Hello,

We supply linear axes to machine builders, who bolt them into handling and assembly machines. We need a belt-driven linear slide module, sold without motor, for horizontal use. We expect to take 600 a year.

The stroke is 500 mm. With a 5:1 gearhead giving 11.6 N m at 600 rpm, it must carry 30 kg at 1.35 m/s and push with 500 N. With a 10:1 gearhead giving up to 24 N m at 300 rpm, it must carry 100 kg. It should return to a position within 0.1 mm either way. If the control fails, a 30 kg load at full speed must be caught at the end without damage.

Without the gearhead it may be 1,150 mm long, 220 mm wide and 140 mm high, and weigh 25 kg at most, so that two people can place it easily.

These connections are fixed:
- Gearhead: 80 mm face, 70 h7 spigot 3 mm high, four M6 on a 90 mm circle, shaft 19 h6 by 35 mm with a 6 mm key.
- Load plates: eight M6, in two rows 170 mm apart, at 42.5 and 92.5 mm either side of the middle.
- Machine frame: M8 screws from below, in two rows 140 mm apart.
- Controller: 24 V DC, one five-pin M12 connector, with signals for home and both ends of travel. A broken lead at either end must read as a stop.

The machines stand in dry workshops. Chips and dropped screws from above must not land on the guides. Our customers guard the moving parts themselves. Greasing and belt tensioning must be possible with the load in place.

We aim to buy at 550 euros. We assume a general machine maker with its own machining, sheet-metal, welding and assembly shops, and outside suppliers for castings, mouldings, profiles, gears, heat treatment and coatings.

Regards,
Purchasing, linear axes

# The design

**One pulley size satisfies both speed and thrust**

At 600 rpm, 1.35 m/s needs 135 mm of travel a turn. That is 27 teeth at 5 mm pitch, with a pitch radius of 21.5 mm. The 5:1 gearhead then gives 11.6 N m / 0.0215 m = 540 N at the belt. I allow 40 N for losses, which leaves the 500 N asked for. With 28 teeth the belt force falls to 521 N and the net thrust to about 480 N. With 26 the speed falls to 1.3 m/s. So it is 27, with no thrust to spare.

The 10:1 gearhead sets the structural loads. 24 N m makes 1,117 N of thrust, and each belt run needs about 1,100 N of pretension so that neither goes slack. The thrust divides between the two sides of the loop according to their lengths. Close to the drive, the short tight run reaches about 2,100 N. The pull on the drive pulley's axis reaches about 3,100 N, and that on the idler's slightly less. For the 5:1 gearhead, 600 N a run is enough.

**Keeping chips off the guides**

One way is an open top closed by a steel strip that threads through the carriage. The strip needs rollers and wears, and it costs assembly time. The other is a rigid cover from end to end, with the carriage reaching out underneath it. The load plate's rows, 170 mm apart, already want threads outside the guides, so I take the second.

The carriage has two wings, 184 mm over both and 14 mm thick. The cover is 150 mm wide and stands between them with 3 mm on each side. The wing tops are 129 mm above the underside, 19 mm above the cover. The price is a slot 19.5 mm high along each side, open to fine dust.

**Low rails, with the belt between them**

The belt runs on the centre line, where a single rail would stand in its way. Two size 20 profile rails, 106 mm apart, flank it and carry four ball blocks. A centred 100 kg load and the carriage put about 250 N on each block.

The rails sit at 44 mm, inside a base 70 mm high. On top of the base, they would lift carriage, belt and drive end by 26 mm, and the 127 mm drive plate would end at 153 mm, over the limit.

The base is extruded in 6063-T6. A solid block of 178 x 70 x 860 mm weighs 29 kg before milling, so milling from solid loses on price. Cover and carriage are extruded too. The base's feet are milled first and become the datum for the rail seats. Each rail has a milled shoulder. T-slots underneath take M8 square nuts, 140 mm apart.

**Where the length goes**

The 860 mm base holds 79 mm of rear stop and buffer, 536 mm of free travel, a 220 mm carriage and a 25 mm front buffer. The limit switches act 18 mm before each pair of buffers, which leaves 500 mm.

**A drive head outside the base**

With the pulley inside the base, its shaft would have to pass the side wall, 89 mm from the centre. I put it in a box beyond the end plate, so the gearhead's face lies only 58 mm from the centre line and the input shaft stays short.

The box is milled from 6061-T6. A casting tool would be paid for by only 600 pieces a year, and the bearing seats would still need milling. The end plates, lid, adapter and fork are milled too, since their mating faces and holes would need it in any case.

The C45 shaft runs in a 17 x 40 x 12 bearing in the box and a 30 x 47 x 9 bearing in the lid. These share the 3,100 N almost equally. The shaft's far end is a slit hub for the gearhead's 19 mm shaft, closed by a bought collar. The drive pulley is pressed on over a 6 mm key, so there is no play at reversal. At 24 N m the key presses on the aluminium hub with about 50 MPa.

Both pulleys are turned from toothed bar, which saves cutting teeth one piece at a time. Their flanges are turned rings, staked on.

**Tension set from outside**

The idler turns on two 15 x 32 x 9 bearings, on a fixed 12 mm axle in a milled fork. The fork slides in a track in the base floor. Two M6 jack screws, turned from outside the idler plate, pull it at axle height. Four M6 screws clamp it down, and an angled hex key reaches them through the side slots once the carriage is driven away.

The take-up is 4 mm either way, or 8 mm of belt, more than the 5 mm step in which the ends can be clamped. The belt is polyurethane with steel cords, 30 mm wide, for low stretch. Each end lies in an eight-tooth clamp on the carriage.

**Catching a runaway load**

30 kg and about 4 kg of carriage at 1.35 m/s hold 31 J. Two polyurethane buffers at each end take about that much in 10 mm of squeeze, by estimate. Then the carriage lands on metal: an arch on the drive plate, or the noses of two blocks on the idler plate. If the force rises evenly, it peaks at 2 x 31 J / 10 mm = 6.2 kN. Braking from the limit switch takes part of the energy first. A failed control may not brake, so before release hydraulic shock absorbers must replace these, sized for the load, the rotor and a motor that still pushes. They cost more and may use some of the 116 mm of length still free. The model still has the polyurethane buffers.

**Signals and leads**

Three slot sensors sit on laser-cut brackets in a side groove, and a bent flag on the wing passes through them. Nothing electrical travels with the carriage. The two long leads run in the lower groove, and the front limit's short one outside it, to a passive distributor with the M12 connector. It lies flat against the base and takes 15 mm of the width beyond the wing. The sensors conduct while clear, so a broken lead at either limit reads as a stop.

**Assembly and service**

Rails, blocks and fork go into the base first. The drive head is built on the bench and screwed on, followed by the idler end and the carriage. The belt goes round the drive pulley through the open side of the box. Then the lid closes it, the collar goes on and the belt ends are clamped. Sensors follow, and the cover goes on last.

Each block has an angled grease nipple beyond the wing's end, looking out through the slot.

**Check against the brief**

- Stroke: met, 500 mm between limit switches.
- Size: met, 1,034 x 199 x 129 mm of 1,150 x 220 x 140 mm, including the distributor. The shock absorbers may lengthen it.
- Mass: estimated at 23 kg of the 25 kg allowed, from the volumes of the pieces; to be weighed with the shock absorbers, which add to it.
- Speed: met, 1.35 m/s at 600 rpm.
- Thrust: 500 N by estimate, without margin; to be tested. If the losses exceed 40 N, the buyer's gearhead must give more torque.
- Payload: 30 kg and 100 kg; to be tested. The belt maker must confirm 2,100 N in the tight run.
- Repeatability of 0.1 mm: not shown. The belt's stretch under friction and the gearhead's backlash must be added up, and the result is to be tested.
- Runaway load: not met with these buffers; to be tested with their replacements. Without motor braking the buffers have no reserve, and the energy of the motor's rotor comes on top.
- Gearhead, load plate and frame connections: met. The adapter has a 70 H7 register 3.5 mm deep and four M6 on a 90 mm circle, and the shaft a 19 H7 bore with a 6 mm keyway. The load plate's eight M6 and the T-slots lie at the distances asked for.
- Signals, M12 connector and broken lead: met.
- Chips from above: met, as the cover reaches 12 mm beyond the rails. The side slots remain open to fine dust.
- Greasing and tensioning under load: met. A 15 mm grease coupler passes the 19.5 mm slot, and all tensioning screws are reached from outside.
- Price: not costed, so the 550 euros are still open. Pieces, bought parts and assembly must be priced before release, with the shock absorbers. Extruded long parts, toothed bar and tool-free milling help to keep the price down.

One more trade-off: the drive plate is 127 mm high. Wings that only cleared the cover, at 112 mm, would end 15 mm below its top. A load plate overhanging the carriage by 43 mm would then touch the drive plate at the limit switch, and beyond 15 mm a runaway one would hit it before the carriage reached its metal stop. So the wings end at 129 mm and carry the load plate over, with 2 mm to spare. The price is 0.3 kg and a load that sits 17 mm higher.

design.py (build123d, millimetres) builds the pieces and their assembly, and ends with product, the parts list, where each made piece names the folder of its shop programs. Part 1 of 2:

FILE: design.py
"""Semi-enclosed timing-belt linear slide, 178 size, sold as a bare axis.

X runs along the travel toward the drive box. The origin is on the underside, where the base meets the drive plate.
"""
import math

from build123d import *


BOTH = (-1, 1)
EDGE = 0.5  # chamfer on the outlines of milled pieces
LEAD_IN = 0.4  # chamfer at seats and dowel holes
PITCH = {3: 0.5, 4: 0.7, 5: 0.8, 6: 1.0}  # ISO metric coarse threads
CLEAR = {3: 3.4, 4: 4.5, 5: 5.5, 6: 6.6}
COUNTERBORE = {5: 10, 6: 11}
RUN_OUT = 3  # pitches of core hole under a blind thread
DOWEL_D, DOWEL_L = 5, 12
DOWEL_TIGHT_D, DOWEL_SLIP_D = 4.99, 5.02  # a dowel is pressed into one blind hole and shut in by another
DOWEL_DEPTH, DOWEL_PILOT_D, DOWEL_PILOT_DEPTH = 7, 4.8, 8.5

# Base
BASE_L, WIDTH, BASE_H = 860, 178, 70
HALF = WIDTH / 2
WALL_TOP = 8.5
GROOVE_Z = (8, 31.5)
GROOVE_MOUTH, GROOVE_LIP, GROOVE_W, GROOVE_DEPTH = 5.5, 2, 8.5, 6.5  # for DIN 562 M5 square nuts
BAND_Z, BAND_DEPTH, BAND_LINES = (42, 62), 0.6, (48.5, 55.5)
FOOT_SLOT_Y, FOOT_MOUTH, FOOT_LIP, FOOT_W, FOOT_DEPTH = 70, 8.5, 3.5, 13.6, 10.5  # for DIN 557 M8 square nuts
FOOT_Y, FOOT_RELIEF, FOOT_EDGE = 46, 0.5, 1  # the base stands on two milled feet, the datum of the rail seats
PORT_HIGH, PORT_LOW = (82, 57), (53, 8.5)
PORTS = [(s * y, z) for y, z in (PORT_HIGH, PORT_LOW) for s in BOTH]
PORT_THREAD = 18
SKIN, WALL_IN, BULGE_IN, GUTTER_Z = 4, 82, 77, 39
FLOOR_Z, TRACK_W, TRACK_H, TROUGH_Y = 30, 64, 3, 41
SEAT_Z, SEAT_T, SHOULDER_H, SHOULDER_W = 44, 12, 3.5, 4
PAD_Z, PAD_W = 18, 12  # thickening of the floor for the fork's screws
DUCT_Z = (15, 24.5)
PROFILE_R = 0.4

# Guides: HGR20 rails and HGH20CA blocks, to their catalogue sizes
RAIL_Y, RAIL_L, RAIL_W, RAIL_H = 53, 840, 20, 17.5
RAIL_PITCH, RAIL_HOLES = 60, 14
RAIL_CBORE_D, RAIL_CBORE_DEPTH, RAIL_HOLE_D = 9.5, 8.5, 6
RAIL_X = [(k - (RAIL_HOLES - 1) / 2) * RAIL_PITCH for k in range(RAIL_HOLES)]
BLOCK_W, BLOCK_H, BLOCK_L, BLOCK_STEEL_L, BLOCK_LIFT = 44, 30, 77.5, 50.5, 4.6
BLOCK_HOLES = [(a * 18, b * 16) for a in BOTH for b in BOTH]
BLOCK_THREAD, NIPPLE_Z = 6, 24
NIPPLE_W, NIPPLE_L, NIPPLE_ELBOW, NIPPLE_RISE = 9, 14, 10, 25  # DIN 71412 C; each head looks up and out through the side slot, for a 15 mm coupler
BLOCK_X = 70
BASE_DOWELS = [(s * RAIL_Y, SEAT_Z - SEAT_T / 2) for s in BOTH]

# End plates
DRIVE_PLATE_T, DRIVE_PLATE_H, DRIVE_PLATE_SIDE_H, DRIVE_PLATE_TOP_W = 20, 127, 107, 120
IDLER_PLATE_T, NECK_Y, NECK_R = 12, 74.5, 5
NOTCH_Z, NOTCH_DEPTH, NOTCH_R = (16, 28), 9, 3.5
GATE_Y, GATE_H = (FOOT_SLOT_Y - 8, FOOT_SLOT_Y + 8), 13  # the way in for the nuts of the T-slots underneath
NUT_GATE_W, NUT_GATE_H = GROOVE_DEPTH - GROOVE_LIP, 12.5  # the way in for the nuts of the side grooves
NUT_GATES = [(s * (HALF - GROOVE_LIP - NUT_GATE_W / 2), z) for s in BOTH for z in GROOVE_Z]
PLATE_CBORE_DEPTH = 7
WINDOW_W, WINDOW_H, WINDOW_R = 35, 52, 5.5

# Cover
COVER_L = BASE_L + IDLER_PLATE_T
COVER_TOP, COVER_T, COVER_Y, CROWN_Y, COVER_EAVE_Z, COVER_LIP_Z = 110, 3, 75, 60.5, 96, 89.5
RECESS_Y, RECESS_SLOPE, RECESS_DEPTH, COVER_LINE_Y, COVER_LINE_W = 28, 1.5, 0.6, 49.5, 2.4
COVER_SCREW_Y, COVER_SCREW_IN = 24, 5
COVER_PLAY = 0.6  # between its sides and the idler plate
COVER_UNDER = COVER_TOP - COVER_T
COVER_SCREWS = [(x, s * COVER_SCREW_Y) for x in (-COVER_SCREW_IN, COVER_SCREW_IN - BASE_L) for s in BOTH]
BRACKET_L, BRACKET_W, BRACKET_H, BRACKET_SCREW_Y = 12, 62, 12, 10
BRACKET_SCREWS = [(s * BRACKET_SCREW_Y, COVER_UNDER - BRACKET_H / 2) for s in BOTH]

# Carriage
CARRIAGE_X, CARRIAGE_L, CARRIAGE_W = -560, 220, 184
WING_T, WING_TOP, WING_FOOT_Z, WING_FOOT_Y = 14, DRIVE_PLATE_H + 2, 77, 83  # an overhanging load plate passes over the drive plate
TABLE_TOP = 87  # leaves room for the bow of the cover
TABLE_UNDER = SEAT_Z + BLOCK_H
RIB_Y, RIB_Z = RAIL_Y - BLOCK_W / 2, 70
SEAT_PLAY = 0.3  # beside the far blocks, which take their place from their rail
STRIKER_W, STRIKER_TOP = 20, 98  # a ridge over each rail, whose ends meet the buffers
WING_HOLE_X, WING_THREAD, WING_SINK = (42.5, 92.5), 12, 7.4
WING_HOLES = [(a * x, b * (CARRIAGE_W - WING_T) / 2) for x in WING_HOLE_X for a in BOTH for b in BOTH]
SIDE_HOLE_X, SIDE_HOLE_Z, SIDE_THREAD, SIDE_SINK = (58, 94), 89.5, 8, 5
BLOCK_SCREWS = [(a * BLOCK_X + x, b * RAIL_Y + y) for a in BOTH for b in BOTH for x, y in BLOCK_HOLES]
BLOCK_CBORE_DEPTH = 6

# Belt drive: HTD 5M, 27 teeth, 135 mm a turn
BELT_PITCH, TEETH, BELT_TEETH, BELT_W = 5, 27, 394, 30
CORD_OFFSET, BELT_BACK, TOOTH_H, TOOTH_R = 0.57, 1.6, 2.06, 1.5
LEAD = TEETH * BELT_PITCH
PULLEY_R = LEAD / (2 * math.pi) - CORD_OFFSET
TOOTH_CENTRE_R = PULLEY_R - TOOTH_H + TOOTH_R
PULLEY_GROOVE_R, PULLEY_TIP_R = 1.6, 0.4
SPAN = (BELT_TEETH - TEETH) * BELT_PITCH / 2
SHAFT_X, AXIS_Z = 97.5, 69
IDLER_X = SHAFT_X - SPAN
PULLEY_FACE, SPIGOT_D, STAKE_D, STAKE_H = 31.5, 35.5, 37, 0.5
FLANGE_D, FLANGE_T, FLANGE_BORE, FLANGE_FLARE, FLANGE_FLARE_D = 49, 1.5, 35.55, 0.6, 43
PULLEY_END = PULLEY_FACE / 2 + FLANGE_T + STAKE_H
ROOM_Y = 18.5  # half the width that box and fork leave for a pulley
HUB_D, HUB_L = 24, 2 * ROOM_Y  # the hub stops on the shaft's shoulder, and the near bearing on the hub
PULLEY_BORES, BORE_STEP = (20, 21), -1  # two steps, so that the hub is well on its key before either grips

# Drive box and lid
BOX_L, BOX_H, BOX_NEAR_Y, BOX_FAR_Y, BOX_R = 142, 96, -33, 21, 7
BOX_X0 = DRIVE_PLATE_T - SHAFT_X
BOX_X1 = BOX_X0 + BOX_L
POCKET_R = WINDOW_H / 2  # the pocket runs on from the window and round the pulley, and leads the belt's end
KNOCK_OUT_Z, KNOCK_OUT_D, KNOCK_OUT_SINK = 18.5, 6, 7.4
KNOCK_OUT_DEPTH = 3  # through to the bearing's outer ring, for driving it out
LID_T, LID_H, LID_CORNER = 12, 112, 8
LID_GAP = 0.3  # to the drive plate: the lid is held by the box alone, and comes off from outside
LID_Y = BOX_FAR_Y + LID_T
DRIVE_BEARING = (17, 40, 12, 24.4)  # 6203-2RS: bore, outside, width, inner ring
HUB_BEARING = (30, 47, 9, 35.4)  # 6906-2RS
SEAT_RELIEF_D, SEAT_RELIEF, END_FLOAT = 33, 0.7, 0.3
BOX_RIM_Z = 42
LID_SCREWS = [(a * 50, b * BOX_RIM_Z) for a in BOTH for b in BOTH]
LID_DOWELS = [(s * 20, -s * BOX_RIM_Z) for s in BOTH]
LID_CBORE_DEPTH, LID_THREAD = 5.5, 12
BOX_MIDDLE_Y = (BOX_NEAR_Y + BOX_FAR_Y) / 2
BOX_SCREWS, BOX_THREAD = [(BOX_MIDDLE_Y + a * 18, b * 34) for a in BOTH for b in BOTH], 15
BOX_DOWELS = [(BOX_MIDDLE_Y, s * BOX_RIM_Z) for s in BOTH]

# Motor adapter: it takes an 80 mm servo, or a gearhead with that face (spigot 70 h7 x 3, 90 mm circle, shaft 19 h6 x 35, key 6)
ADAPTER_W, ADAPTER_T, ADAPTER_R = 76, 25, 6
MOTOR_FACE_Y = LID_Y + ADAPTER_T
REGISTER_D, REGISTER_DEPTH, GEARHEAD_PCD = 70, 3.5, 90  # H7
GEARHEAD_HOLES = [(a * GEARHEAD_PCD / 2 * math.sqrt(0.5), b * GEARHEAD_PCD / 2 * math.sqrt(0.5)) for a in BOTH for b in BOTH]
PILOT_D, PILOT_BORE = 46.98, 42  # the pilot shares the lid's bore with the bearing, and keeps its outer ring
PILOT_H = LID_T - HUB_BEARING[2] - END_FLOAT
CHAMBER_D, CHAMBER_DEPTH, ACCESS_D, ADAPTER_CBORE_DEPTH = 54, 22, 8, 6.5

# Drive shaft: its far end is a slit clamping hub for the motor's shaft, with keyways to DIN 6885
SHAFT_NEAR, JOURNAL_END, SLEEVE_FROM, SHAFT_END = -30, 31, 38, 53
JOURNAL_D, HUB_JOURNAL_D = 17.01, 30.01  # m5 under the bearings
LAND_D = (20.04, 21.04)  # s6 in the pulley against backlash
SHOULDER_D, NECK_D, SLEEVE_D = 34, 28, 24.98
SHAFT_CHAMFER, RELIEF_W, RELIEF_DEPTH = 0.5, 2, 0.3
INPUT_BORE, INPUT_DEPTH, INPUT_KEYWAY_TO = 19, 31, 12.3  # H7
CHIP_ROOM_D, CHIP_ROOM_W, SLIT_W, SLIT_L = 26.2, 3, 1, 20
KEY_W, KEY_L, KEY_FLOOR, HUB_KEYWAY_TO = 6, 28, 6.5, 12.8
KEY_GRIP, KEY_END_PLAY, KEYWAY_W = 0.03, 0.2, 6.02  # the key is tight in the shaft and slides into a hub
COLLAR_BORE, COLLAR_D, COLLAR_W, COLLAR_SLIT, COLLAR_SCREW_R, COLLAR_SEAT = 25, 45, 15, 1.5, 18, 4
COLLAR_Y = SLEEVE_FROM + COLLAR_W / 2

# Idler and its tensioner
IDLER_BEARING = (15, 32, 9, 20.4)  # 6002-2RS C3
IDLER_BEARING_IN, IDLER_BORE = 6.5, 31.972  # P6, which stays tight when warm, since the outer rings turn in a thin aluminium hub
CIRCLIP_T, CIRCLIP_BORE, CIRCLIP_GROOVE_D, CIRCLIP_GROOVE_W = 1.2, 27.5, 33.7, 1.3  # DIN 472 for a 32 mm bore
SPACER_D, SPACER_T, SPACER_SLEEVE_D, SPACER_SLEEVE_L = 20, 2.85, 15.01, 9  # its sleeve is pressed into the inner ring
AXLE_HOLE, AXLE_D, AXLE_L, AXLE_NOSE = 12, 11.98, 72, 1
ECLIP_D, ECLIP_OUT, ECLIP_T, ECLIP_GROOVE_W = 9, 18.5, 1.1, 1.15  # DIN 6799 9
FORK_W, FORK_BACK, CHEEK_FRONT, FORK_FRONT, CHEEK_TOP, FOOT_T = 63, -34, 15, 86, 15, 12
FORK_UNDER = FLOOR_Z - AXIS_Z
CHEEK_Y = (FORK_W / 2 + ROOM_Y) / 2
ECLIP_Y = FORK_W / 2 + 0.2
FORK_SLOTS = [(x, s * CHEEK_Y) for x in (48, 72) for s in BOTH]
TAKE_UP, JACK_THREAD, WASHER_T = 4, 20, 1.6
JACK_SCREWS = [(s * CHEEK_Y, AXIS_Z) for s in BOTH]

# Buffers, metal stops and travel
BUFFER_D, BUFFER_L, BUFFER_STUD, BUFFER_THREAD, BUFFER_Z = 20, 25, 10, 11.5, 88
BUFFERS = [(s * RAIL_Y, BUFFER_Z) for s in BOTH]
BUFFER_STROKE = 10  # then the carriage lands on the stop arch or on the stop blocks' noses
STOP_PROUD = BUFFER_L - BUFFER_STROKE
ARCH_W, ARCH_FOOT_Z, ARCH_CBORE_DEPTH, ARCH_THREAD, COVER_THREAD = 72, 74.5, 5.5, 12, 9
ARCH_SCREWS = [(s * 27, 83) for s in BOTH]
STOP_L, STOP_H, STOP_IN, STOP_OUT, NOSE_T = 54, 22, -19, 11, 6.5  # from the buffer's axis
STOP_SCREW_Y, STOP_THREAD = (-11, 4), 17
STOP_SCREWS = [(s * (RAIL_Y + y), BUFFER_Z) for s in BOTH for y in STOP_SCREW_Y]
TRAVEL_BACK = STOP_L + BUFFER_L - BASE_L - (CARRIAGE_X - CARRIAGE_L / 2)
TRAVEL_ON = -BUFFER_L - (CARRIAGE_X + CARRIAGE_L / 2)
OVERTRAVEL = 18  # from a limit switch to its buffers, which leaves a stroke of 500

# Belt clamps
CLAMP_X, CLAMP_L, CLAMP_W, CLAMP_T, CLAMP_R, CLAMP_TEETH = 75, 41.5, 50, 6.9, 4, 8
CLAMP_Z, CLAMP_PLAY, CLAMP_POCKET_R, CLAMP_GROOVE_DEPTH = 83, 0.2, 3.5, 2.2
CLAMP_HOLES = [(a * 10, b * 20.5) for a in BOTH for b in BOTH]
CLAMP_SCREWS = [(s * CLAMP_X + x, y) for s in BOTH for x, y in CLAMP_HOLES]
CAP_T, CAP_CHANNEL_W, CAP_CHANNEL_DEPTH = 7.5, 30.8, 1.4  # the channel centres the belt and squeezes its back by an eighth

# Sensors, on the far side
SENSOR_Z, SENSOR_W, SENSOR_HOLE_X, SENSOR_EAR_T, SENSOR_TAIL = 50, 13.4, 9.5, 3.2, 10
HOLDER_W, HOLDER_T, HOLDER_LOW, HOLDER_HIGH, HOLDER_R, HOLDER_HOLE_X = 32, 3, -7.5, 24.5, 3, 9
HOLDER_RISE = SENSOR_Z - GROOVE_Z[1]
SENSOR_Y = HALF + HOLDER_T + SENSOR_W / 2
FLAG_W, FLAG_T, FLAG_R, FLAG_ANGLE, FLAG_CORNER = 68, 2, 2, 30, 2
FLAG_TOP, FLAG_KNEE, FLAG_TIP = 6, -10, -31.5  # from its screws
FLAG_OFFSET = SENSOR_Y - CARRIAGE_W / 2 - FLAG_T / 2
FLAG_X = CARRIAGE_X - sum(SIDE_HOLE_X) / 2
FLAG_HOLE_X = (SIDE_HOLE_X[1] - SIDE_HOLE_X[0]) / 2
HOME_IN = 40  # the flag keeps the home sensor dark from there to the metal stop
LIMIT_BACK_X = FLAG_X + TRAVEL_BACK + OVERTRAVEL - FLAG_W / 2
SENSOR_X = (LIMIT_BACK_X, LIMIT_BACK_X + HOME_IN, FLAG_X + TRAVEL_ON - OVERTRAVEL + FLAG_W / 2)
JUNCTION_X, JUNCTION_L, JUNCTION_T, JUNCTION_H, JUNCTION_HOLE_X, JUNCTION_SEAT = -65, 44, 18, 38, 9, 11
SOCKET_PITCH, SOCKET_DEPTH, PLUG_L, LEAD_D = 12, 6, 28, 2.8
STRIP_X, STRIP_L, STRIP_W, STRIP_T, STRIP_BARB = SENSOR_X[1] + 60, 400, 7.5, 0.8, 0.4  # keeps the leads in the lower groove
NUT_X = [x + s * HOLDER_HOLE_X for x in SENSOR_X for s in BOTH] + [JUNCTION_X + s * JUNCTION_HOLE_X for s in BOTH]
SQUARE_NUT_W, SQUARE_NUT_T = 8, 2.7

UP, DOWN, FRONT, BACK, FAR, NEAR = (0, 0, 1), (0, 0, -1), (1, 0, 0), (-1, 0, 0), (0, 1, 0), (0, -1, 0)
SUNK = (Align.CENTER, Align.CENTER, Align.MAX)
STANDING = (Align.CENTER, Align.CENTER, Align.MIN)


def at(point, way):
    """A place whose Z axis points out of the work, along way."""
    return Plane(point, x_dir=FAR if way[0] else FRONT, z_dir=way).location


def upright(x, y, z):
    """The place of a sheet piece on the far side, with its Y axis up."""
    return Plane((x, y, z), x_dir=BACK, z_dir=FAR).location


def mirrored(half):
    """The whole outline of a section from the corners of its +Y half, which run from the centre line round to it."""
    return half + [(-y, *rest) for y, *rest in reversed(half) if y]


def outline(corners, plane=Plane.XY):
    """A sketch from corners (u, v) or (u, v, radius)."""
    with BuildSketch() as sketch:
        with BuildLine():
            Polyline([c[:2] for c in corners], close=True)
        make_face()
        for radius in {c[2] for c in corners if len(c) > 2}:
            spots = [Vector(*c[:2]) for c in corners if c[2:] == (radius,)]
            fillet([v for v in sketch.vertices() if any((Vector(v) - p).length < 1e-6 for p in spots)], radius)
    return plane * sketch.sketch


def turned(profile):
    """Revolves corners (radius, z) about Z."""
    revolve(outline(profile, Plane.XZ), Axis.Z)


def drill(places, d, depth, sink=0):
    with Locations(*places):
        Cylinder(d / 2, depth, align=SUNK, mode=Mode.SUBTRACT)
        if sink:
            Cone(d / 2, sink / 2, (sink - d) / 2, align=SUNK, mode=Mode.SUBTRACT)


def tap_blind(places, d, depth, sink=0):
    drill(places, d - PITCH[d], depth + RUN_OUT * PITCH[d])
    drill(places, d, depth, sink)


def counterbore(places, d, depth, through):
    drill(places, CLEAR[d], through)
    drill(places, COUNTERBORE[d], depth)


def ream_blind(places, d):
    drill(places, DOWEL_PILOT_D, DOWEL_PILOT_DEPTH)
    drill(places, d, DOWEL_DEPTH, DOWEL_D + 2 * LEAD_IN)


def break_outline(part, axis, ends=(0, -1)):
    """Chamfers the outlines of a plate's faces."""
    faces = part.faces().filter_by(axis).sort_by(axis)
    chamfer([edge for k in ends for edge in faces[k].outer_wire().edges()], EDGE)


def base_section(stock=0):
    """The extrusion's outline and chambers; stock is what the die leaves on the feet and the rail seats."""
    r, shoulder = PROFILE_R, RAIL_Y + RAIL_W / 2 - stock
    lip, root = HALF - GROOVE_LIP, HALF - GROOVE_DEPTH
    mouth, wide = FOOT_MOUTH / 2, FOOT_W / 2
    slot = [(-mouth, FOOT_LIP), (-wide, FOOT_LIP), (-wide, FOOT_DEPTH), (wide, FOOT_DEPTH), (wide, FOOT_LIP), (mouth, FOOT_LIP)]
    half = [(FOOT_Y - FOOT_RELIEF, FOOT_RELIEF), (FOOT_Y + stock, -stock), (FOOT_SLOT_Y - mouth, -stock), *[(FOOT_SLOT_Y + y, z, r) for y, z in slot],
            (FOOT_SLOT_Y + mouth, -stock), (HALF - FOOT_EDGE - stock, -stock), (HALF, FOOT_EDGE)]
    mouth, wide = GROOVE_MOUTH / 2, GROOVE_W / 2
    groove = [(HALF, -mouth), (lip, -mouth), (lip, -wide), (root, -wide), (root, wide), (lip, wide), (lip, mouth), (HALF, mouth)]
    half += [(y, level + z, r) for level in GROOVE_Z for y, z in groove]
    band = HALF - BAND_DEPTH
    half += [(HALF, BAND_Z[0]), (band, BAND_Z[0] + BAND_DEPTH)]
    half += [corner for z in BAND_LINES for corner in ((band, z - r), (band - r, z), (band, z + r))]
    half += [(band, BAND_Z[1] - BAND_DEPTH), (HALF, BAND_Z[1]), (HALF, BASE_H, 1), (HALF - WALL_TOP, BASE_H, 1)]
    half += [(BULGE_IN, PORT_HIGH[1] + 5, 3), (BULGE_IN, PORT_HIGH[1] - 4, 3), (WALL_IN, PORT_HIGH[1] - 9, 3), (WALL_IN, GUTTER_Z, 2)]
    back = RAIL_Y + RAIL_W / 2 + SHOULDER_W
    half += [(back, GUTTER_Z, 2), (back, SEAT_Z + SHOULDER_H, r), (shoulder, SEAT_Z + SHOULDER_H), (shoulder, SEAT_Z + stock), (TROUGH_Y, SEAT_Z + stock)]
    half += [(TROUGH_Y, FLOOR_Z + TRACK_H, 2), (TRACK_W / 2, FLOOR_Z + TRACK_H, r), (TRACK_W / 2, FLOOR_Z)]
    under, pad0, pad1, web = FLOOR_Z - SKIN, CHEEK_Y - PAD_W / 2, CHEEK_Y + PAD_W / 2, PORT_LOW[0] - 6.5
    middle = mirrored([(web, SKIN, 2), (web, DUCT_Z[0] - 3, 2), (pad1 + 3, under, 1), (pad1, under, 1), (pad1, PAD_Z, 2), (pad0, PAD_Z, 2), (pad0, under, 2)])
    roof = SEAT_Z - SEAT_T
    side = [(web + 3, DUCT_Z[0], 2), (HALF - 3, DUCT_Z[0], 1), (HALF - 3, DUCT_Z[1], 1), (root - SKIN, DUCT_Z[1], 2), (root - SKIN, roof + 2, 2),
            (back, roof + 2, 2), (back - 2, roof, 2), (TROUGH_Y + 3, roof, 2), (TROUGH_Y - 2, under + 1, 2)]
    with BuildSketch() as section:
        add(outline(mirrored(half)))
        for chamber in (middle, side, [(-y, *rest) for y, *rest in side]):
            add(outline(chamber), mode=Mode.SUBTRACT)
    return section.sketch


def make_base():
    with BuildPart() as base:
        extrude(Plane.YZ * base_section(), BASE_L, dir=BACK)
        drill([(x - BASE_L / 2, s * RAIL_Y, SEAT_Z) for x in RAIL_X for s in BOTH], 5, SEAT_T)
        drill([(IDLER_X + x, y, FLOOR_Z) for x, y in FORK_SLOTS], 6, FLOOR_Z - PAD_Z)
        for x, way in ((0, FRONT), (-BASE_L, BACK)):
            tap_blind([at((x, y, z), way) for y, z in PORTS], 6, PORT_THREAD)
            dowels = [at((x, y, z), way) for y, z in BASE_DOWELS]
            drill(dowels, DOWEL_TIGHT_D, DOWEL_PILOT_DEPTH, DOWEL_D + 2 * LEAD_IN)
            with Locations(*[place * Pos(0, 0, -DOWEL_PILOT_DEPTH) for place in dowels]):
                Cone(0, DOWEL_PILOT_D / 2, 0.3 * DOWEL_PILOT_D, align=SUNK, mode=Mode.SUBTRACT)
    return base.part


def cover_inside(gap=0):
    """Corners of the cover's underside, from the lip up to the crown; gap sets them inward."""
    slope = math.atan2(COVER_TOP - COVER_EAVE_Z, COVER_Y - CROWN_Y)
    wall = COVER_T + gap
    eave_z = COVER_EAVE_Z - wall * math.tan((math.pi / 2 - slope) / 2)
    return (COVER_Y - wall, eave_z), (COVER_Y - wall - (COVER_UNDER - eave_z) / math.tan(slope), COVER_UNDER)


def cover_section():
    eave, crown = cover_inside()
    floor, line = COVER_TOP - RECESS_DEPTH, COVER_LINE_W / 2
    half = [(RECESS_Y, floor), (RECESS_Y + RECESS_SLOPE, COVER_TOP), (COVER_LINE_Y - line, COVER_TOP), (COVER_LINE_Y, floor), (COVER_LINE_Y + line, COVER_TOP),
            (CROWN_Y, COVER_TOP, 2), (COVER_Y, COVER_EAVE_Z, 2), (COVER_Y, COVER_LIP_Z, 1), (eave[0], COVER_LIP_Z, 1), (*eave, 1), (*crown, 1)]
    return outline(mirrored(half))


def make_cover():
    with BuildPart() as cover:
        extrude(Plane.YZ * cover_section(), COVER_L, dir=BACK)
        drill([(x, y, COVER_TOP) for x, y in COVER_SCREWS], CLEAR[4], COVER_T)
    return cover.part


def carriage_section(stock=0):
    """The extrusion's outline; stock is what the die leaves on the rib, the block seats and the wing tops."""
    outer, inner = CARRIAGE_W / 2, CARRIAGE_W / 2 - WING_T
    seat, top = TABLE_UNDER - stock, WING_TOP + stock
    striker = [(RAIL_Y + s * STRIKER_W / 2, z, PROFILE_R) for s, z in ((1, TABLE_TOP), (1, STRIKER_TOP), (-1, STRIKER_TOP), (-1, TABLE_TOP))]
    return outline(mirrored([(RIB_Y + stock, RIB_Z - stock), (RIB_Y + stock, seat), (WING_FOOT_Y, seat), (WING_FOOT_Y, WING_FOOT_Z, 1), (outer, WING_FOOT_Z, 1), (outer, top),
                             (inner, top), (inner, TABLE_TOP, 1), *striker]))


def make_carriage():
    with BuildPart() as carriage:
        extrude(Plane.YZ * carriage_section(), CARRIAGE_L / 2, both=True)
        chamfer(carriage.edges().group_by(Axis.Z)[-1], EDGE)
        with Locations((0, RAIL_Y - SEAT_PLAY, TABLE_UNDER)):
            Box(CARRIAGE_L, BLOCK_W, TABLE_UNDER - RIB_Z, align=SUNK, mode=Mode.SUBTRACT)
        with BuildSketch(Plane.XY.offset(CLAMP_Z)):
            with Locations(*[(s * CLAMP_X, 0) for s in BOTH]):
                RectangleRounded(CLAMP_L + CLAMP_PLAY, CLAMP_W + CLAMP_PLAY, CLAMP_POCKET_R)
        extrude(amount=TABLE_TOP - CLAMP_Z, mode=Mode.SUBTRACT)
        with BuildSketch(Plane.XY.offset(TABLE_TOP - LEAD_IN)):
            with Locations(*[(s * CLAMP_X, 0) for s in BOTH]):
                RectangleRounded(CLAMP_L + CLAMP_PLAY, CLAMP_W + CLAMP_PLAY, CLAMP_POCKET_R)
        extrude(amount=2 * LEAD_IN, taper=-45, mode=Mode.SUBTRACT)
        drill([(x, y, CLAMP_Z) for x, y in CLAMP_SCREWS], 5, CLAMP_Z - RIB_Z)
        counterbore([(x, y, TABLE_TOP) for x, y in BLOCK_SCREWS], 5, BLOCK_CBORE_DEPTH, TABLE_TOP - TABLE_UNDER)
        tap_blind([(x, y, WING_TOP) for x, y in WING_HOLES], 6, WING_THREAD, WING_SINK)
        for side, way in ((-1, NEAR), (1, FAR)):
            tap_blind([at((s * x, side * CARRIAGE_W / 2, SIDE_HOLE_Z), way) for x in SIDE_HOLE_X for s in BOTH], 4, SIDE_THREAD, SIDE_SINK)
    return carriage.part


DRIVE_PLATE_OUTLINE = mirrored([(HALF, 0), (HALF, DRIVE_PLATE_SIDE_H), (DRIVE_PLATE_TOP_W / 2, DRIVE_PLATE_H)])


def make_drive_plate():
    def inside(spots):
        return [at((0, y, z), BACK) for y, z in spots]

    with BuildPart() as plate:
        extrude(outline(DRIVE_PLATE_OUTLINE, Plane.YZ), DRIVE_PLATE_T, dir=FRONT)
        break_outline(plate, Axis.X)
        with BuildSketch(Plane.YZ):
            with Locations((0, AXIS_Z)):
                RectangleRounded(WINDOW_W, WINDOW_H, WINDOW_R)
        extrude(amount=DRIVE_PLATE_T, mode=Mode.SUBTRACT)
        ports = [at((DRIVE_PLATE_T, y, z), FRONT) for y, z in PORTS]
        counterbore(ports, 6, PLATE_CBORE_DEPTH, DRIVE_PLATE_T)
        drill(ports, COUNTERBORE[6], EDGE, COUNTERBORE[6] + 2 * LEAD_IN)
        counterbore(inside([(y, AXIS_Z + z) for y, z in BOX_SCREWS]), 6, PLATE_CBORE_DEPTH, DRIVE_PLATE_T)
        tap_blind(inside(ARCH_SCREWS), 5, ARCH_THREAD)
        tap_blind(inside(BUFFERS), 6, BUFFER_THREAD)
        ream_blind(inside(BASE_DOWELS), DOWEL_SLIP_D)
        ream_blind([at((DRIVE_PLATE_T, y, AXIS_Z + z), FRONT) for y, z in BOX_DOWELS], DOWEL_SLIP_D)
    return plate.part


IDLER_EAVE, IDLER_CROWN = cover_inside(COVER_PLAY)
IDLER_PLATE_OUTLINE = mirrored([
    (GATE_Y[0], 0), (GATE_Y[0], GATE_H, NOTCH_R), (GATE_Y[1], GATE_H, NOTCH_R), (GATE_Y[1], 0), (HALF, 0),
    (HALF, NOTCH_Z[0]), (HALF - NOTCH_DEPTH, NOTCH_Z[0], NOTCH_R), (HALF - NOTCH_DEPTH, NOTCH_Z[1], NOTCH_R), (HALF, NOTCH_Z[1]),
    (HALF, BASE_H), (NECK_Y, BASE_H, NECK_R), (NECK_Y, COVER_LIP_Z - COVER_T), (IDLER_EAVE[0], COVER_LIP_Z - COVER_PLAY, NOTCH_R), IDLER_EAVE, IDLER_CROWN])


def make_idler_plate():
    with BuildPart() as plate:
        extrude(outline(IDLER_PLATE_OUTLINE, Plane.YZ), IDLER_PLATE_T, dir=BACK)
        break_outline(plate, Axis.X)
        with BuildSketch(Plane.YZ):
            with Locations(*NUT_GATES):
                SlotOverall(NUT_GATE_H, NUT_GATE_W, rotation=90)
        extrude(amount=-IDLER_PLATE_T, mode=Mode.SUBTRACT)
        counterbore([at((-IDLER_PLATE_T, y, z), BACK) for y, z in PORTS + JACK_SCREWS + STOP_SCREWS], 6, PLATE_CBORE_DEPTH, IDLER_PLATE_T)
        drill([at((0, y, z), FRONT) for y, z in BRACKET_SCREWS], 5, IDLER_PLATE_T)
        ream_blind([at((0, y, z), FRONT) for y, z in BASE_DOWELS], DOWEL_SLIP_D)
    return plate.part


def make_cover_bracket():
    with BuildPart() as bracket:
        Box(BRACKET_L, BRACKET_W, BRACKET_H, align=(Align.MIN, Align.CENTER, Align.MAX))
        break_outline(bracket, Axis.Z)
        drill([(COVER_SCREW_IN, s * COVER_SCREW_Y, 0) for s in BOTH], 4, BRACKET_H)
        drill([at((BRACKET_L, s * BRACKET_SCREW_Y, -BRACKET_H / 2), FRONT) for s in BOTH], CLEAR[5], BRACKET_L)
    return bracket.part


ARCH_OUTLINE = mirrored([(WINDOW_W / 2, AXIS_Z + WINDOW_H / 2, WINDOW_R), (WINDOW_W / 2, ARCH_FOOT_Z), (ARCH_W / 2, ARCH_FOOT_Z), (ARCH_W / 2, COVER_UNDER)])


def make_stop_arch():
    """It straddles the belt on the drive plate: its legs are the metal stop, and its top carries the cover."""
    with BuildPart() as arch:
        extrude(outline(ARCH_OUTLINE, Plane.YZ), STOP_PROUD, dir=BACK)
        break_outline(arch, Axis.X)
        counterbore([at((-STOP_PROUD, y, z), BACK) for y, z in ARCH_SCREWS], 5, ARCH_CBORE_DEPTH, STOP_PROUD)
        tap_blind([(-COVER_SCREW_IN, s * COVER_SCREW_Y, COVER_UNDER) for s in BOTH], 4, COVER_THREAD)
    return arch.part


def make_stop_block():
    """It reaches from the idler plate past the tensioner and carries a buffer; its nose is the metal stop."""
    tip, nose = STOP_L + STOP_PROUD, STOP_IN + NOSE_T
    with BuildPart() as block:
        extrude(outline([(0, STOP_IN), (tip, STOP_IN), (tip, nose), (STOP_L, nose), (STOP_L, STOP_OUT), (0, STOP_OUT)]), STOP_H / 2, both=True)
        break_outline(block, Axis.Y)
        tap_blind([at((STOP_L, 0, 0), FRONT)], 6, BUFFER_THREAD)
        tap_blind([at((0, y, 0), BACK) for y in STOP_SCREW_Y], 6, STOP_THREAD)
    return block.part


BOX_OUTLINE = [(BOX_X0, -BOX_H / 2), (BOX_X1, -BOX_H / 2, BOX_R), (BOX_X1, BOX_H / 2, BOX_R), (BOX_X0, BOX_H / 2)]


def make_drive_box():
    with BuildPart() as box:
        extrude(outline(BOX_OUTLINE, Plane.XZ.offset(-BOX_NEAR_Y)), BOX_FAR_Y - BOX_NEAR_Y, dir=FAR)
        break_outline(box, Axis.Y, ends=(0,))
        with BuildSketch(Plane.XZ.offset(ROOM_Y)):
            Circle(POCKET_R)
            Rectangle(-BOX_X0, 2 * POCKET_R, align=(Align.MAX, Align.CENTER))
        extrude(amount=BOX_FAR_Y + ROOM_Y, dir=FAR, mode=Mode.SUBTRACT)
        seat = [at((0, -ROOM_Y, 0), FAR)]  # H7, relieved so that its floor meets the outer ring only
        drill(seat, DRIVE_BEARING[1], DRIVE_BEARING[2], DRIVE_BEARING[1] + 2 * LEAD_IN)
        drill(seat, SEAT_RELIEF_D, DRIVE_BEARING[2] + SEAT_RELIEF)
        drill([at((0, BOX_NEAR_Y, s * KNOCK_OUT_Z), NEAR) for s in BOTH], KNOCK_OUT_D, KNOCK_OUT_DEPTH, KNOCK_OUT_SINK)
        tap_blind([at((x, BOX_FAR_Y, z), FAR) for x, z in LID_SCREWS], 5, LID_THREAD)
        ream_blind([at((x, BOX_FAR_Y, z), FAR) for x, z in LID_DOWELS], DOWEL_TIGHT_D)
        tap_blind([at((BOX_X0, y, z), BACK) for y, z in BOX_SCREWS], 6, BOX_THREAD)
        ream_blind([at((BOX_X0, y, z), BACK) for y, z in BOX_DOWELS], DOWEL_TIGHT_D)
    return box.part


LID_OUTLINE = [(BOX_X0 + LID_GAP, -LID_H / 2), (BOX_X1 - LID_CORNER, -LID_H / 2), (BOX_X1, LID_CORNER - LID_H / 2),
               (BOX_X1, LID_H / 2 - LID_CORNER), (BOX_X1 - LID_CORNER, LID_H / 2), (BOX_X0 + LID_GAP, LID_H / 2)]


def make_box_lid():
    with BuildPart() as lid:
        extrude(outline(LID_OUTLINE, Plane.XZ.offset(-BOX_FAR_Y)), LID_T, dir=FAR)
        break_outline(lid, Axis.Y)
        drill([at((0, BOX_FAR_Y, 0), NEAR), at((0, LID_Y, 0), FAR)], HUB_BEARING[1], LID_T, HUB_BEARING[1] + 2 * LEAD_IN)
        counterbore([at((x, LID_Y, z), FAR) for x, z in LID_SCREWS], 5, LID_CBORE_DEPTH, LID_T)
        counterbore([at((x, BOX_FAR_Y, z), NEAR) for x, z in GEARHEAD_HOLES], 6, ADAPTER_CBORE_DEPTH, LID_T)
        ream_blind([at((x, BOX_FAR_Y, z), NEAR) for x, z in LID_DOWELS], DOWEL_SLIP_D)
    return lid.part


def make_motor_adapter():
    face = [at((0, MOTOR_FACE_Y, 0), FAR)]
    with BuildPart() as adapter:
        with BuildSketch(Plane.XZ.offset(-LID_Y)):
            RectangleRounded(ADAPTER_W, ADAPTER_W, ADAPTER_R)
        extrude(amount=ADAPTER_T, dir=FAR)
        with Locations(at((0, LID_Y, 0), NEAR)):
            Cylinder(PILOT_D / 2, PILOT_H, align=STANDING)
        break_outline(adapter, Axis.Y)
        drill(face, REGISTER_D, REGISTER_DEPTH, REGISTER_D + 2 * LEAD_IN)
        drill(face, CHAMBER_D, CHAMBER_DEPTH)
        drill(face, PILOT_BORE, ADAPTER_T + PILOT_H)
        drill([at((x, MOTOR_FACE_Y, z), FAR) for x, z in GEARHEAD_HOLES], 6, ADAPTER_T)
        drill([at((ADAPTER_W / 2, COLLAR_Y, COLLAR_SCREW_R), FRONT)], ACCESS_D, ADAPTER_W / 2)
    return adapter.part


# Grinding reliefs: the seat's diameter, and where the relief begins
RELIEFS = [(JOURNAL_D, -ROOM_Y - RELIEF_W), (LAND_D[1], ROOM_Y - RELIEF_W), (HUB_JOURNAL_D, BOX_FAR_Y)]


def make_drive_shaft():
    journal, near, far, hub, neck, sleeve = (d / 2 for d in (JOURNAL_D, *LAND_D, HUB_JOURNAL_D, NECK_D, SLEEVE_D))
    c, mouth = SHAFT_CHAMFER, [(0, 0, SHAFT_END)]
    with BuildPart() as shaft:
        turned([(0, SHAFT_NEAR), (journal - c, SHAFT_NEAR), (journal, SHAFT_NEAR + c), (journal, -ROOM_Y), (near - c, -ROOM_Y), (near, c - ROOM_Y), (near, 0), (far, c),
                (far, ROOM_Y), (SHOULDER_D / 2, ROOM_Y), (SHOULDER_D / 2, BOX_FAR_Y), (hub, BOX_FAR_Y), (hub, JOURNAL_END - c), (hub - c, JOURNAL_END), (neck, JOURNAL_END),
                (neck, SLEEVE_FROM), (sleeve, SLEEVE_FROM), (sleeve, SHAFT_END - c), (sleeve - c, SHAFT_END), (0, SHAFT_END)])
        for d, z in RELIEFS:
            root = d / 2 - RELIEF_DEPTH
            revolve(outline([(root, z), (d, z), (d, z + RELIEF_W), (root, z + RELIEF_W)], Plane.XZ), Axis.Z, mode=Mode.SUBTRACT)
        drill(mouth, INPUT_BORE, INPUT_DEPTH, INPUT_BORE + 2 * c)
        drill([(0, 0, SHAFT_END - INPUT_DEPTH + CHIP_ROOM_W)], CHIP_ROOM_D, CHIP_ROOM_W)
        with BuildSketch(Plane.YZ.offset(KEY_FLOOR)):
            SlotOverall(KEY_L + KEY_END_PLAY, KEY_W - KEY_GRIP, rotation=90)
            with Locations((0, SHAFT_END)):
                SlotOverall(2 * SLIT_L, KEYWAY_W, rotation=90)
        extrude(amount=neck, mode=Mode.SUBTRACT)
        with Locations(*mouth):
            Box(INPUT_KEYWAY_TO, KEYWAY_W, INPUT_DEPTH, align=(Align.MIN, Align.CENTER, Align.MAX), mode=Mode.SUBTRACT)
            Box(SLIT_W, SHOULDER_D, SLIT_L, align=SUNK, mode=Mode.SUBTRACT)
    return shaft.part


def toothed_bar():
    """Section of the HTD 5M pulley bar."""
    with BuildSketch() as bar:
        Circle(PULLEY_R)
        with PolarLocations(TOOTH_CENTRE_R, TEETH):
            Circle(PULLEY_GROOVE_R, mode=Mode.SUBTRACT)
        fillet([v for v in bar.vertices() if Vector(v).length > PULLEY_R - 0.01], PULLEY_TIP_R)
    return bar.sketch


def pulley_body():
    """The teeth, and at each end a spigot whose rim is staked over the flange."""
    extrude(toothed_bar(), PULLEY_FACE / 2, both=True)
    Cylinder(SPIGOT_D / 2, 2 * PULLEY_END)
    with Locations(*[(0, 0, s * (PULLEY_END - STAKE_H / 2)) for s in BOTH]):
        Cylinder(STAKE_D / 2, STAKE_H)


def make_drive_pulley():
    with BuildPart() as pulley:
        pulley_body()
        Cylinder(HUB_D / 2, HUB_L)
        near, far = PULLEY_BORES
        drill([(0, 0, HUB_L / 2)], far, HUB_L / 2 - BORE_STEP, far + 2 * LEAD_IN)
        drill([(0, 0, BORE_STEP)], near, HUB_L / 2 + BORE_STEP, far)
        drill([at((0, 0, -HUB_L / 2), DOWN)], near, LEAD_IN, near + 2 * LEAD_IN)
        Box(HUB_KEYWAY_TO, KEYWAY_W, HUB_L, align=(Align.MIN, Align.CENTER, Align.CENTER), mode=Mode.SUBTRACT)
    return pulley.part


def make_idler_pulley():
    with BuildPart() as pulley:
        pulley_body()
        drill([at((0, 0, s * PULLEY_END), (0, 0, s)) for s in BOTH], IDLER_BORE, 2 * PULLEY_END, IDLER_BORE + 2 * LEAD_IN)
        with Locations(*[(0, 0, s * (IDLER_BEARING_IN - CIRCLIP_T + CIRCLIP_GROOVE_W / 2)) for s in BOTH]):
            Cylinder(CIRCLIP_GROOVE_D / 2, CIRCLIP_GROOVE_W, mode=Mode.SUBTRACT)
    return pulley.part


def make_pulley_flange():
    with BuildPart() as flange:
        turned([(FLANGE_BORE / 2, -LEAD_IN), (FLANGE_BORE / 2 + LEAD_IN, 0), (FLANGE_FLARE_D / 2, 0), (FLANGE_D / 2, -FLANGE_FLARE), (FLANGE_D / 2, -FLANGE_T), (FLANGE_BORE / 2, -FLANGE_T)])
    return flange.part


def make_idler_axle():
    with BuildPart() as axle:
        Cylinder(AXLE_D / 2, AXLE_L)
        chamfer(axle.edges().filter_by(GeomType.CIRCLE), AXLE_NOSE)
        with Locations(*[(0, 0, s * (ECLIP_Y + ECLIP_GROOVE_W / 2)) for s in BOTH]):
            Cylinder(AXLE_D, ECLIP_GROOVE_W, mode=Mode.SUBTRACT)
            Cylinder(ECLIP_D / 2, ECLIP_GROOVE_W)
    return axle.part


def make_idler_spacer():
    with BuildPart() as spacer:
        Cylinder(SPACER_D / 2, SPACER_T, align=SUNK)
        Cylinder(SPACER_SLEEVE_D / 2, SPACER_SLEEVE_L, align=STANDING)
        chamfer(spacer.edges().group_by(Axis.Z)[-1], LEAD_IN)
        drill([(0, 0, SPACER_SLEEVE_L), at((0, 0, -SPACER_T), DOWN)], AXLE_HOLE, SPACER_SLEEVE_L, AXLE_HOLE + 2 * LEAD_IN)
    return spacer.part


def make_tension_fork():
    foot_top = FORK_UNDER + FOOT_T
    with BuildPart() as fork:
        side = [(FORK_BACK, FORK_UNDER), (FORK_FRONT, FORK_UNDER), (FORK_FRONT, foot_top), (CHEEK_FRONT, foot_top), (CHEEK_FRONT, CHEEK_TOP), (FORK_BACK, CHEEK_TOP)]
        extrude(outline(side, Plane.XZ), FORK_W / 2, both=True)
        with Locations((FORK_BACK, 0, foot_top)):
            Box(CHEEK_FRONT - FORK_BACK, 2 * ROOM_Y, CHEEK_TOP - foot_top, align=(Align.MIN, Align.CENTER, Align.MIN), mode=Mode.SUBTRACT)
        chamfer(fork.edges().group_by(Axis.Z)[0] + fork.edges().group_by(Axis.Z)[-1], EDGE)
        with BuildSketch(Plane.XY.offset(FORK_UNDER)):
            with Locations(*FORK_SLOTS):
                SlotCenterToCenter(2 * TAKE_UP, CLEAR[6])
        extrude(amount=FOOT_T, mode=Mode.SUBTRACT)
        drill([at((0, -FORK_W / 2, 0), NEAR)], AXLE_HOLE, FORK_W, AXLE_HOLE + 2 * LEAD_IN)
        tap_blind([at((FORK_BACK, y, z - AXIS_Z), BACK) for y, z in JACK_SCREWS], 6, JACK_THREAD)
    return fork.part


def make_belt_clamp():
    with BuildPart() as clamp:
        with BuildSketch():
            RectangleRounded(CLAMP_L, CLAMP_W, CLAMP_R)
        extrude(amount=CLAMP_T)
        break_outline(clamp, Axis.Z, ends=(0,))
        with BuildSketch(Plane.XZ):
            with Locations((0, CLAMP_T)), GridLocations(BELT_PITCH, 0, CLAMP_TEETH, 1):
                SlotOverall(2 * CLAMP_GROOVE_DEPTH, 2 * TOOTH_R, rotation=90)
        extrude(amount=CLAMP_W / 2, both=True, mode=Mode.SUBTRACT)
        drill([(x, y, CLAMP_T) for x, y in CLAMP_HOLES], CLEAR[5], CLAMP_T)
    return clamp.part


def make_clamp_cap():
    with BuildPart() as cap:
        with BuildSketch():
            RectangleRounded(CLAMP_L, CLAMP_W, CLAMP_R)
        extrude(amount=CAP_T)
        break_outline(cap, Axis.Z, ends=(-1,))
        Box(CLAMP_L, CAP_CHANNEL_W, CAP_CHANNEL_DEPTH, align=STANDING, mode=Mode.SUBTRACT)
        drill([(x, y, CAP_T) for x, y in CLAMP_HOLES], CLEAR[5], CAP_T)
    return cap.part


HOLDER_OUTLINE = [(a * HOLDER_W / 2, v, HOLDER_R) for a, v in ((-1, HOLDER_LOW), (1, HOLDER_LOW), (1, HOLDER_HIGH), (-1, HOLDER_HIGH))]


def make_sensor_bracket():
    with BuildPart() as bracket:
        extrude(outline(HOLDER_OUTLINE), HOLDER_T, dir=UP)
        drill([(s * HOLDER_HOLE_X, 0, HOLDER_T) for s in BOTH], CLEAR[5], HOLDER_T)
        drill([(s * SENSOR_HOLE_X, HOLDER_RISE, HOLDER_T) for s in BOTH], 3, HOLDER_T)
    return bracket.part


def make_sensor_flag():
    ankle = FLAG_KNEE - FLAG_OFFSET / math.tan(math.radians(FLAG_ANGLE))
    shift = FLAG_T * math.tan(math.radians(FLAG_ANGLE / 2))
    with BuildPart() as flag:
        section = [(FLAG_TOP, 0), (FLAG_KNEE, 0, FLAG_R + FLAG_T), (ankle, FLAG_OFFSET, FLAG_R), (FLAG_TIP, FLAG_OFFSET), (FLAG_TIP, FLAG_OFFSET + FLAG_T),
                   (ankle + shift, FLAG_OFFSET + FLAG_T, FLAG_R + FLAG_T), (FLAG_KNEE + shift, FLAG_T, FLAG_R), (FLAG_TOP, FLAG_T)]
        extrude(outline(section, Plane.YZ), FLAG_W / 2, both=True)
        ends = flag.edges().filter_by(Axis.Z).group_by(Axis.Y)
        fillet(ends[0] + ends[-1], FLAG_CORNER)
        drill([(s * FLAG_HOLE_X, 0, FLAG_T) for s in BOTH], CLEAR[4], FLAG_T)
    return flag.part


# Bought parts


def make_belt():
    # Its two ends butt between the clamps, but it is drawn as one loop
    runs = [(-k * BELT_PITCH, TOOTH_CENTRE_R) for k in range(math.ceil(SPAN / BELT_PITCH))]
    runs += [(k * BELT_PITCH - SPAN, -TOOTH_CENTRE_R) for k in range(math.ceil(SPAN / BELT_PITCH))]
    turns = [2 * math.pi * k / TEETH for k in range(1, TEETH // 2 + 1)]
    wraps = [(TOOTH_CENTRE_R * math.sin(a), TOOTH_CENTRE_R * math.cos(a)) for a in turns]
    wraps += [(-SPAN - x, -z) for x, z in wraps]
    with BuildPart() as belt:
        with BuildSketch(Plane.XZ):
            with Locations((-SPAN / 2, 0)):
                SlotCenterToCenter(SPAN, 2 * (PULLEY_R + BELT_BACK))
                SlotCenterToCenter(SPAN, 2 * PULLEY_R, mode=Mode.SUBTRACT)
            with Locations(*runs, *wraps):
                Circle(TOOTH_R)
        extrude(amount=BELT_W / 2, both=True)
    return belt.part


def rail_section(play=0):
    half = [(RAIL_W / 2, 0), (RAIL_W / 2, 5), (7.5, 7.5), (7.5, 10.5), (RAIL_W / 2, 13), (RAIL_W / 2, 15.5), (8, RAIL_H + play)]
    return outline(mirrored([(y + play, z) for y, z in half]), Plane.YZ)


def make_rail():
    with BuildPart() as rail:
        extrude(rail_section(), RAIL_L / 2, both=True)
        holes = [(x, 0, RAIL_H) for x in RAIL_X]
        drill(holes, RAIL_HOLE_D, RAIL_H)
        drill(holes, RAIL_CBORE_D, RAIL_CBORE_DEPTH)
    return rail.part


def make_ball_block():
    with BuildPart() as block:
        with Locations((0, 0, BLOCK_LIFT)):
            Box(BLOCK_STEEL_L, BLOCK_W, BLOCK_H - BLOCK_LIFT, align=STANDING)
            Box(BLOCK_L, BLOCK_W - 1, BLOCK_H - BLOCK_LIFT - 1, align=STANDING)
        extrude(rail_section(0.05), BLOCK_L, both=True, mode=Mode.SUBTRACT)
        drill([(x, y, BLOCK_H) for x, y in BLOCK_HOLES], 5, BLOCK_THREAD)
        drill([at((BLOCK_L / 2, 0, NIPPLE_Z), FRONT)], 6, 7)
    return block.part


def make_grease_nipple():
    with BuildPart() as nipple:
        Cylinder(3, 5, align=SUNK)
        with BuildSketch():
            RectangleRounded(NIPPLE_W, NIPPLE_W, 1.5)
        extrude(amount=NIPPLE_L)
        head = [(0, 0), (0, 3), (6.5, 3), (8, 2.2), (9.5, 2.2), (11, 3.25), (12, 3.25), (14, 2), (14, 0)]
        revolve(outline(head, Plane.XY.offset(NIPPLE_ELBOW)), Axis((0, 0, NIPPLE_ELBOW), FRONT))
    return nipple.part


def make_buffer():
    with BuildPart() as buffer:
        turned([(0, -BUFFER_STUD), (3, -BUFFER_STUD), (3, 0), (BUFFER_D / 2, 0), (BUFFER_D / 2, BUFFER_L, 1.5), (0, BUFFER_L)])
    return buffer.part

def ring(bore, outside, height, edge=0):
    with BuildPart() as part:
        Cylinder(outside / 2, height, align=STANDING)
        if edge:
            chamfer(part.edges().filter_by(GeomType.CIRCLE), edge)
        if bore:
            Cylinder(bore / 2, height, align=STANDING, mode=Mode.SUBTRACT)
    return part.part


def bearing_rings(bore, outside, width, land):
    return ring(bore, land, width), ring(land + 0.2, outside, width, 0.3)


def make_circlip():
    with BuildPart() as clip:
        with BuildSketch():
            Circle(CIRCLIP_GROOVE_D / 2)
            Circle(CIRCLIP_BORE / 2, mode=Mode.SUBTRACT)
            Rectangle(CIRCLIP_GROOVE_D, 7, align=(Align.MIN, Align.CENTER), mode=Mode.SUBTRACT)
        extrude(amount=CIRCLIP_T)
    return clip.part


def make_e_clip():
    with BuildPart() as clip:
        with BuildSketch():
            Circle(ECLIP_OUT / 2)
            Circle(ECLIP_D / 2, mode=Mode.SUBTRACT)
            Rectangle(ECLIP_OUT, 0.85 * ECLIP_D, align=(Align.MIN, Align.CENTER), mode=Mode.SUBTRACT)
        extrude(amount=ECLIP_T)
    return clip.part


def make_pulley_key():
    with BuildPart() as key:
        with BuildSketch(Plane.YZ):
            SlotOverall(KEY_L, KEY_W, rotation=90)
        extrude(amount=KEY_W)
    return key.part


def make_clamp_collar():
    with BuildPart() as collar:
        Cylinder(COLLAR_D / 2, COLLAR_W)
        Cylinder(COLLAR_BORE / 2, COLLAR_W, mode=Mode.SUBTRACT)
        chamfer(collar.edges().filter_by(GeomType.CIRCLE), LEAD_IN)
        Box(COLLAR_D, COLLAR_SLIT, COLLAR_W, align=(Align.MIN, Align.CENTER, Align.CENTER), mode=Mode.SUBTRACT)
        side = [at((COLLAR_SCREW_R, COLLAR_D / 2, 0), FAR)]
        drill(side, 6, COLLAR_D)
        counterbore(side, 6, COLLAR_D / 2 - COLLAR_SEAT, COLLAR_D / 2)
    return collar.part


def screw(d, length, head, socket, socket_depth):
    top = head[-1][1]
    with BuildPart() as part:
        turned([(0, -length), (0.4 * d, -length), (d / 2, 0.1 * d - length), (d / 2, 0), *head, (0, top)])
        with BuildSketch(Plane.XY.offset(top)):
            RegularPolygon(socket / 2, 6, major_radius=False)
        extrude(amount=-socket_depth, mode=Mode.SUBTRACT)
    return part.part


def cap_screw(d, length):
    r, socket = {3: (2.75, 2.5), 5: (4.25, 4), 6: (5, 5)}[d]
    return screw(d, length, [(r, 0), (r, 0.9 * d), (r - 0.08 * d, d)], socket, 0.55 * d)


def button_screw(d, length):
    r, high, socket = 0.95 * d, 0.55 * d, {4: 2.5, 5: 3}[d]
    return screw(d, length, [(r, 0), (r, 0.15 * high), (0.72 * r, 0.8 * high, 0.6 * d), (0.41 * r, high)], socket, 0.6 * high)


def make_square_nut():
    with BuildPart() as nut:
        Box(SQUARE_NUT_W, SQUARE_NUT_W, SQUARE_NUT_T, align=SUNK)
        drill([(0, 0, 0)], 5, SQUARE_NUT_T)
    return nut.part


def make_sensor():
    with BuildPart() as sensor:
        with BuildSketch(Plane.XZ):
            SlotOverall(26, 7)
        extrude(amount=-SENSOR_EAR_T)
        with Locations((0, SENSOR_W / 2, 2 - SENSOR_TAIL)):
            Box(6.4, SENSOR_W, 22.2, align=STANDING)
            Cylinder(2.4, 2, align=SUNK)
        with Locations((0, SENSOR_W / 2, 5.2)):
            Box(6.4, 5, 9, align=STANDING, mode=Mode.SUBTRACT)
        drill([at((s * SENSOR_HOLE_X, SENSOR_EAR_T, 0), FAR) for s in BOTH], 3.2, SENSOR_EAR_T)
    return sensor.part


def make_distributor():
    with BuildPart() as box:
        Box(JUNCTION_L, JUNCTION_T, JUNCTION_H, align=(Align.CENTER, Align.MIN, Align.CENTER))
        fillet(box.edges().filter_by(Axis.X), 2)
        trunk = at((JUNCTION_L / 2, JUNCTION_T / 2, 0), FRONT)
        with Locations(trunk):
            Cylinder(6, 13, align=STANDING)
        drill([trunk * Pos(0, 0, 13)], 9.5, 9)
        with Locations(trunk * Pos(0, 0, 4)):
            with Locations((0, 0), *[(a * 1.8, b * 1.8) for a in BOTH for b in BOTH]):
                Cylinder(0.5, 6, align=STANDING)
            with Locations((0, 4.5)):
                Box(1.5, 1.5, 8, align=STANDING)
        drill([at((-JUNCTION_L / 2, JUNCTION_T / 2, k * SOCKET_PITCH), BACK) for k in (-1, 0, 1)], 8, SOCKET_DEPTH + 1)
        counterbore([at((s * JUNCTION_HOLE_X, JUNCTION_T, 0), FAR) for s in BOTH], 5, JUNCTION_T - JUNCTION_SEAT, JUNCTION_T)
    return box.part


def make_groove_strip():
    leg, tip = GROOVE_MOUTH / 2, -GROOVE_LIP - STRIP_T
    half = [(STRIP_W / 2, STRIP_T), (STRIP_W / 2, 0), (leg, 0), (leg, -GROOVE_LIP), (leg + STRIP_BARB, -GROOVE_LIP), (leg - STRIP_BARB, tip), (leg - STRIP_T, tip), (leg - STRIP_T, 0)]
    with BuildPart() as strip:
        extrude(outline(mirrored(half), Plane.YZ), STRIP_L / 2, both=True)
    return strip.part


def make_sensor_plug():
    with BuildPart() as plug:
        turned([(0, -SOCKET_DEPTH), (4, -SOCKET_DEPTH), (4, 0), (5, 0), (5, 7), (4.5, 7), (4.5, 19), (2.6, PLUG_L), (0, PLUG_L)])
    return plug.part


if __name__ == "__main__":
    shaft_at = Plane((SHAFT_X, 0, AXIS_Z), x_dir=UP, z_dir=FAR).location
    idler_at = Plane((IDLER_X, 0, AXIS_Z), x_dir=DOWN, z_dir=FAR).location
    box_at = Pos(SHAFT_X, 0, AXIS_Z)
    carriage_at = Pos(CARRIAGE_X, 0, 0)
    ends = (Rot(180, 0, 0), Rot(0, 0, 0))
    blocks_at = [Pos(CARRIAGE_X + a * BLOCK_X, b * RAIL_Y, SEAT_Z) * Rot(0, 0, 0 if a > 0 else 180) for a in BOTH for b in BOTH]
    nipples_at = [at((BLOCK_L / 2, 0, NIPPLE_Z), FRONT) * Rot(0, 0, NIPPLE_RISE if a == b else 180 - NIPPLE_RISE) for a in BOTH for b in BOTH]
    idler_seat = PLATE_CBORE_DEPTH - IDLER_PLATE_T - BASE_L
    plug_x = JUNCTION_X - JUNCTION_L / 2
    plug_y = HALF + JUNCTION_T / 2
    plug_z = [GROOVE_Z[1] + k * SOCKET_PITCH for k in (-1, 0, 1)]

    stop_block, flange, spacer = make_stop_block(), make_pulley_flange(), make_idler_spacer()
    clamp, cap, holder = make_belt_clamp(), make_clamp_cap(), make_sensor_bracket()
    rail, block, nipple, buffer = make_rail(), make_ball_block(), make_grease_nipple(), make_buffer()
    drive_inner, drive_outer = bearing_rings(*DRIVE_BEARING)
    hub_inner, hub_outer = bearing_rings(*HUB_BEARING)
    idler_inner, idler_outer = bearing_rings(*IDLER_BEARING)
    circlip, e_clip, dowel, washer = make_circlip(), make_e_clip(), ring(0, DOWEL_D, DOWEL_L, 0.5), ring(6.4, 12, WASHER_T)
    square_nut, sensor, plug = make_square_nut(), make_sensor(), make_sensor_plug()
    m6x16, m6x20, m6x25, m3x6 = cap_screw(6, 16), cap_screw(6, 20), cap_screw(6, 25), cap_screw(3, 6)
    m5x12, m5x16, m5x20, m5x25 = cap_screw(5, 12), cap_screw(5, 16), cap_screw(5, 20), cap_screw(5, 25)
    m4x8, m4x10, m5x8 = button_screw(4, 8), button_screw(4, 10), button_screw(5, 8)

    assembly = Compound(children=[
        Pos(0, 0, 0) * make_base(),  # Base-1
        Pos(0, 0, 0) * make_cover(),  # Cover-1
        Pos(0, 0, 0) * make_drive_plate(),  # Drive plate-1
        Pos(-BASE_L, 0, 0) * make_idler_plate(),  # Idler plate-1
        Pos(-BASE_L, 0, COVER_UNDER) * make_cover_bracket(),  # Cover bracket-1
        Pos(0, 0, 0) * make_stop_arch(),  # Stop arch-1
        *[Pos(-BASE_L, y, z) * end * stop_block for (y, z), end in zip(BUFFERS, ends)],  # Stop block
        box_at * make_drive_box(),  # Drive box-1
        box_at * make_box_lid(),  # Box lid-1
        box_at * make_motor_adapter(),  # Motor adapter-1
        shaft_at * make_drive_shaft(),  # Drive shaft-1
        shaft_at * make_drive_pulley(),  # Drive pulley-1
        shaft_at * Pos(KEY_FLOOR, 0, 0) * make_pulley_key(),  # Pulley key-1
        shaft_at * Pos(0, 0, COLLAR_Y) * make_clamp_collar(),  # Clamp collar-1
        shaft_at * at((COLLAR_SCREW_R, COLLAR_SEAT, COLLAR_Y), FAR) * m6x16,  # Collar screw-1
        shaft_at * ends[0] * Pos(0, 0, ROOM_Y) * drive_inner,  # Drive bearing inner-1
        shaft_at * ends[0] * Pos(0, 0, ROOM_Y) * drive_outer,  # Drive bearing outer-1
        shaft_at * Pos(0, 0, BOX_FAR_Y) * hub_inner,  # Hub bearing inner-1
        shaft_at * Pos(0, 0, BOX_FAR_Y) * hub_outer,  # Hub bearing outer-1
        idler_at * make_idler_pulley(),  # Idler pulley-1
        *[axis * end * Pos(0, 0, PULLEY_FACE / 2) * ends[0] * flange for axis in (shaft_at, idler_at) for end in ends],  # Pulley flange
        *[idler_at * end * Pos(0, 0, IDLER_BEARING_IN) * idler_inner for end in ends],  # Idler bearing inner
        *[idler_at * end * Pos(0, 0, IDLER_BEARING_IN) * idler_outer for end in ends],  # Idler bearing outer
        *[idler_at * end * Pos(0, 0, IDLER_BEARING_IN - CIRCLIP_T) * circlip for end in ends],  # Circlip
        *[idler_at * end * Pos(0, 0, IDLER_BEARING_IN + IDLER_BEARING[2]) * ends[0] * spacer for end in ends],  # Idler spacer
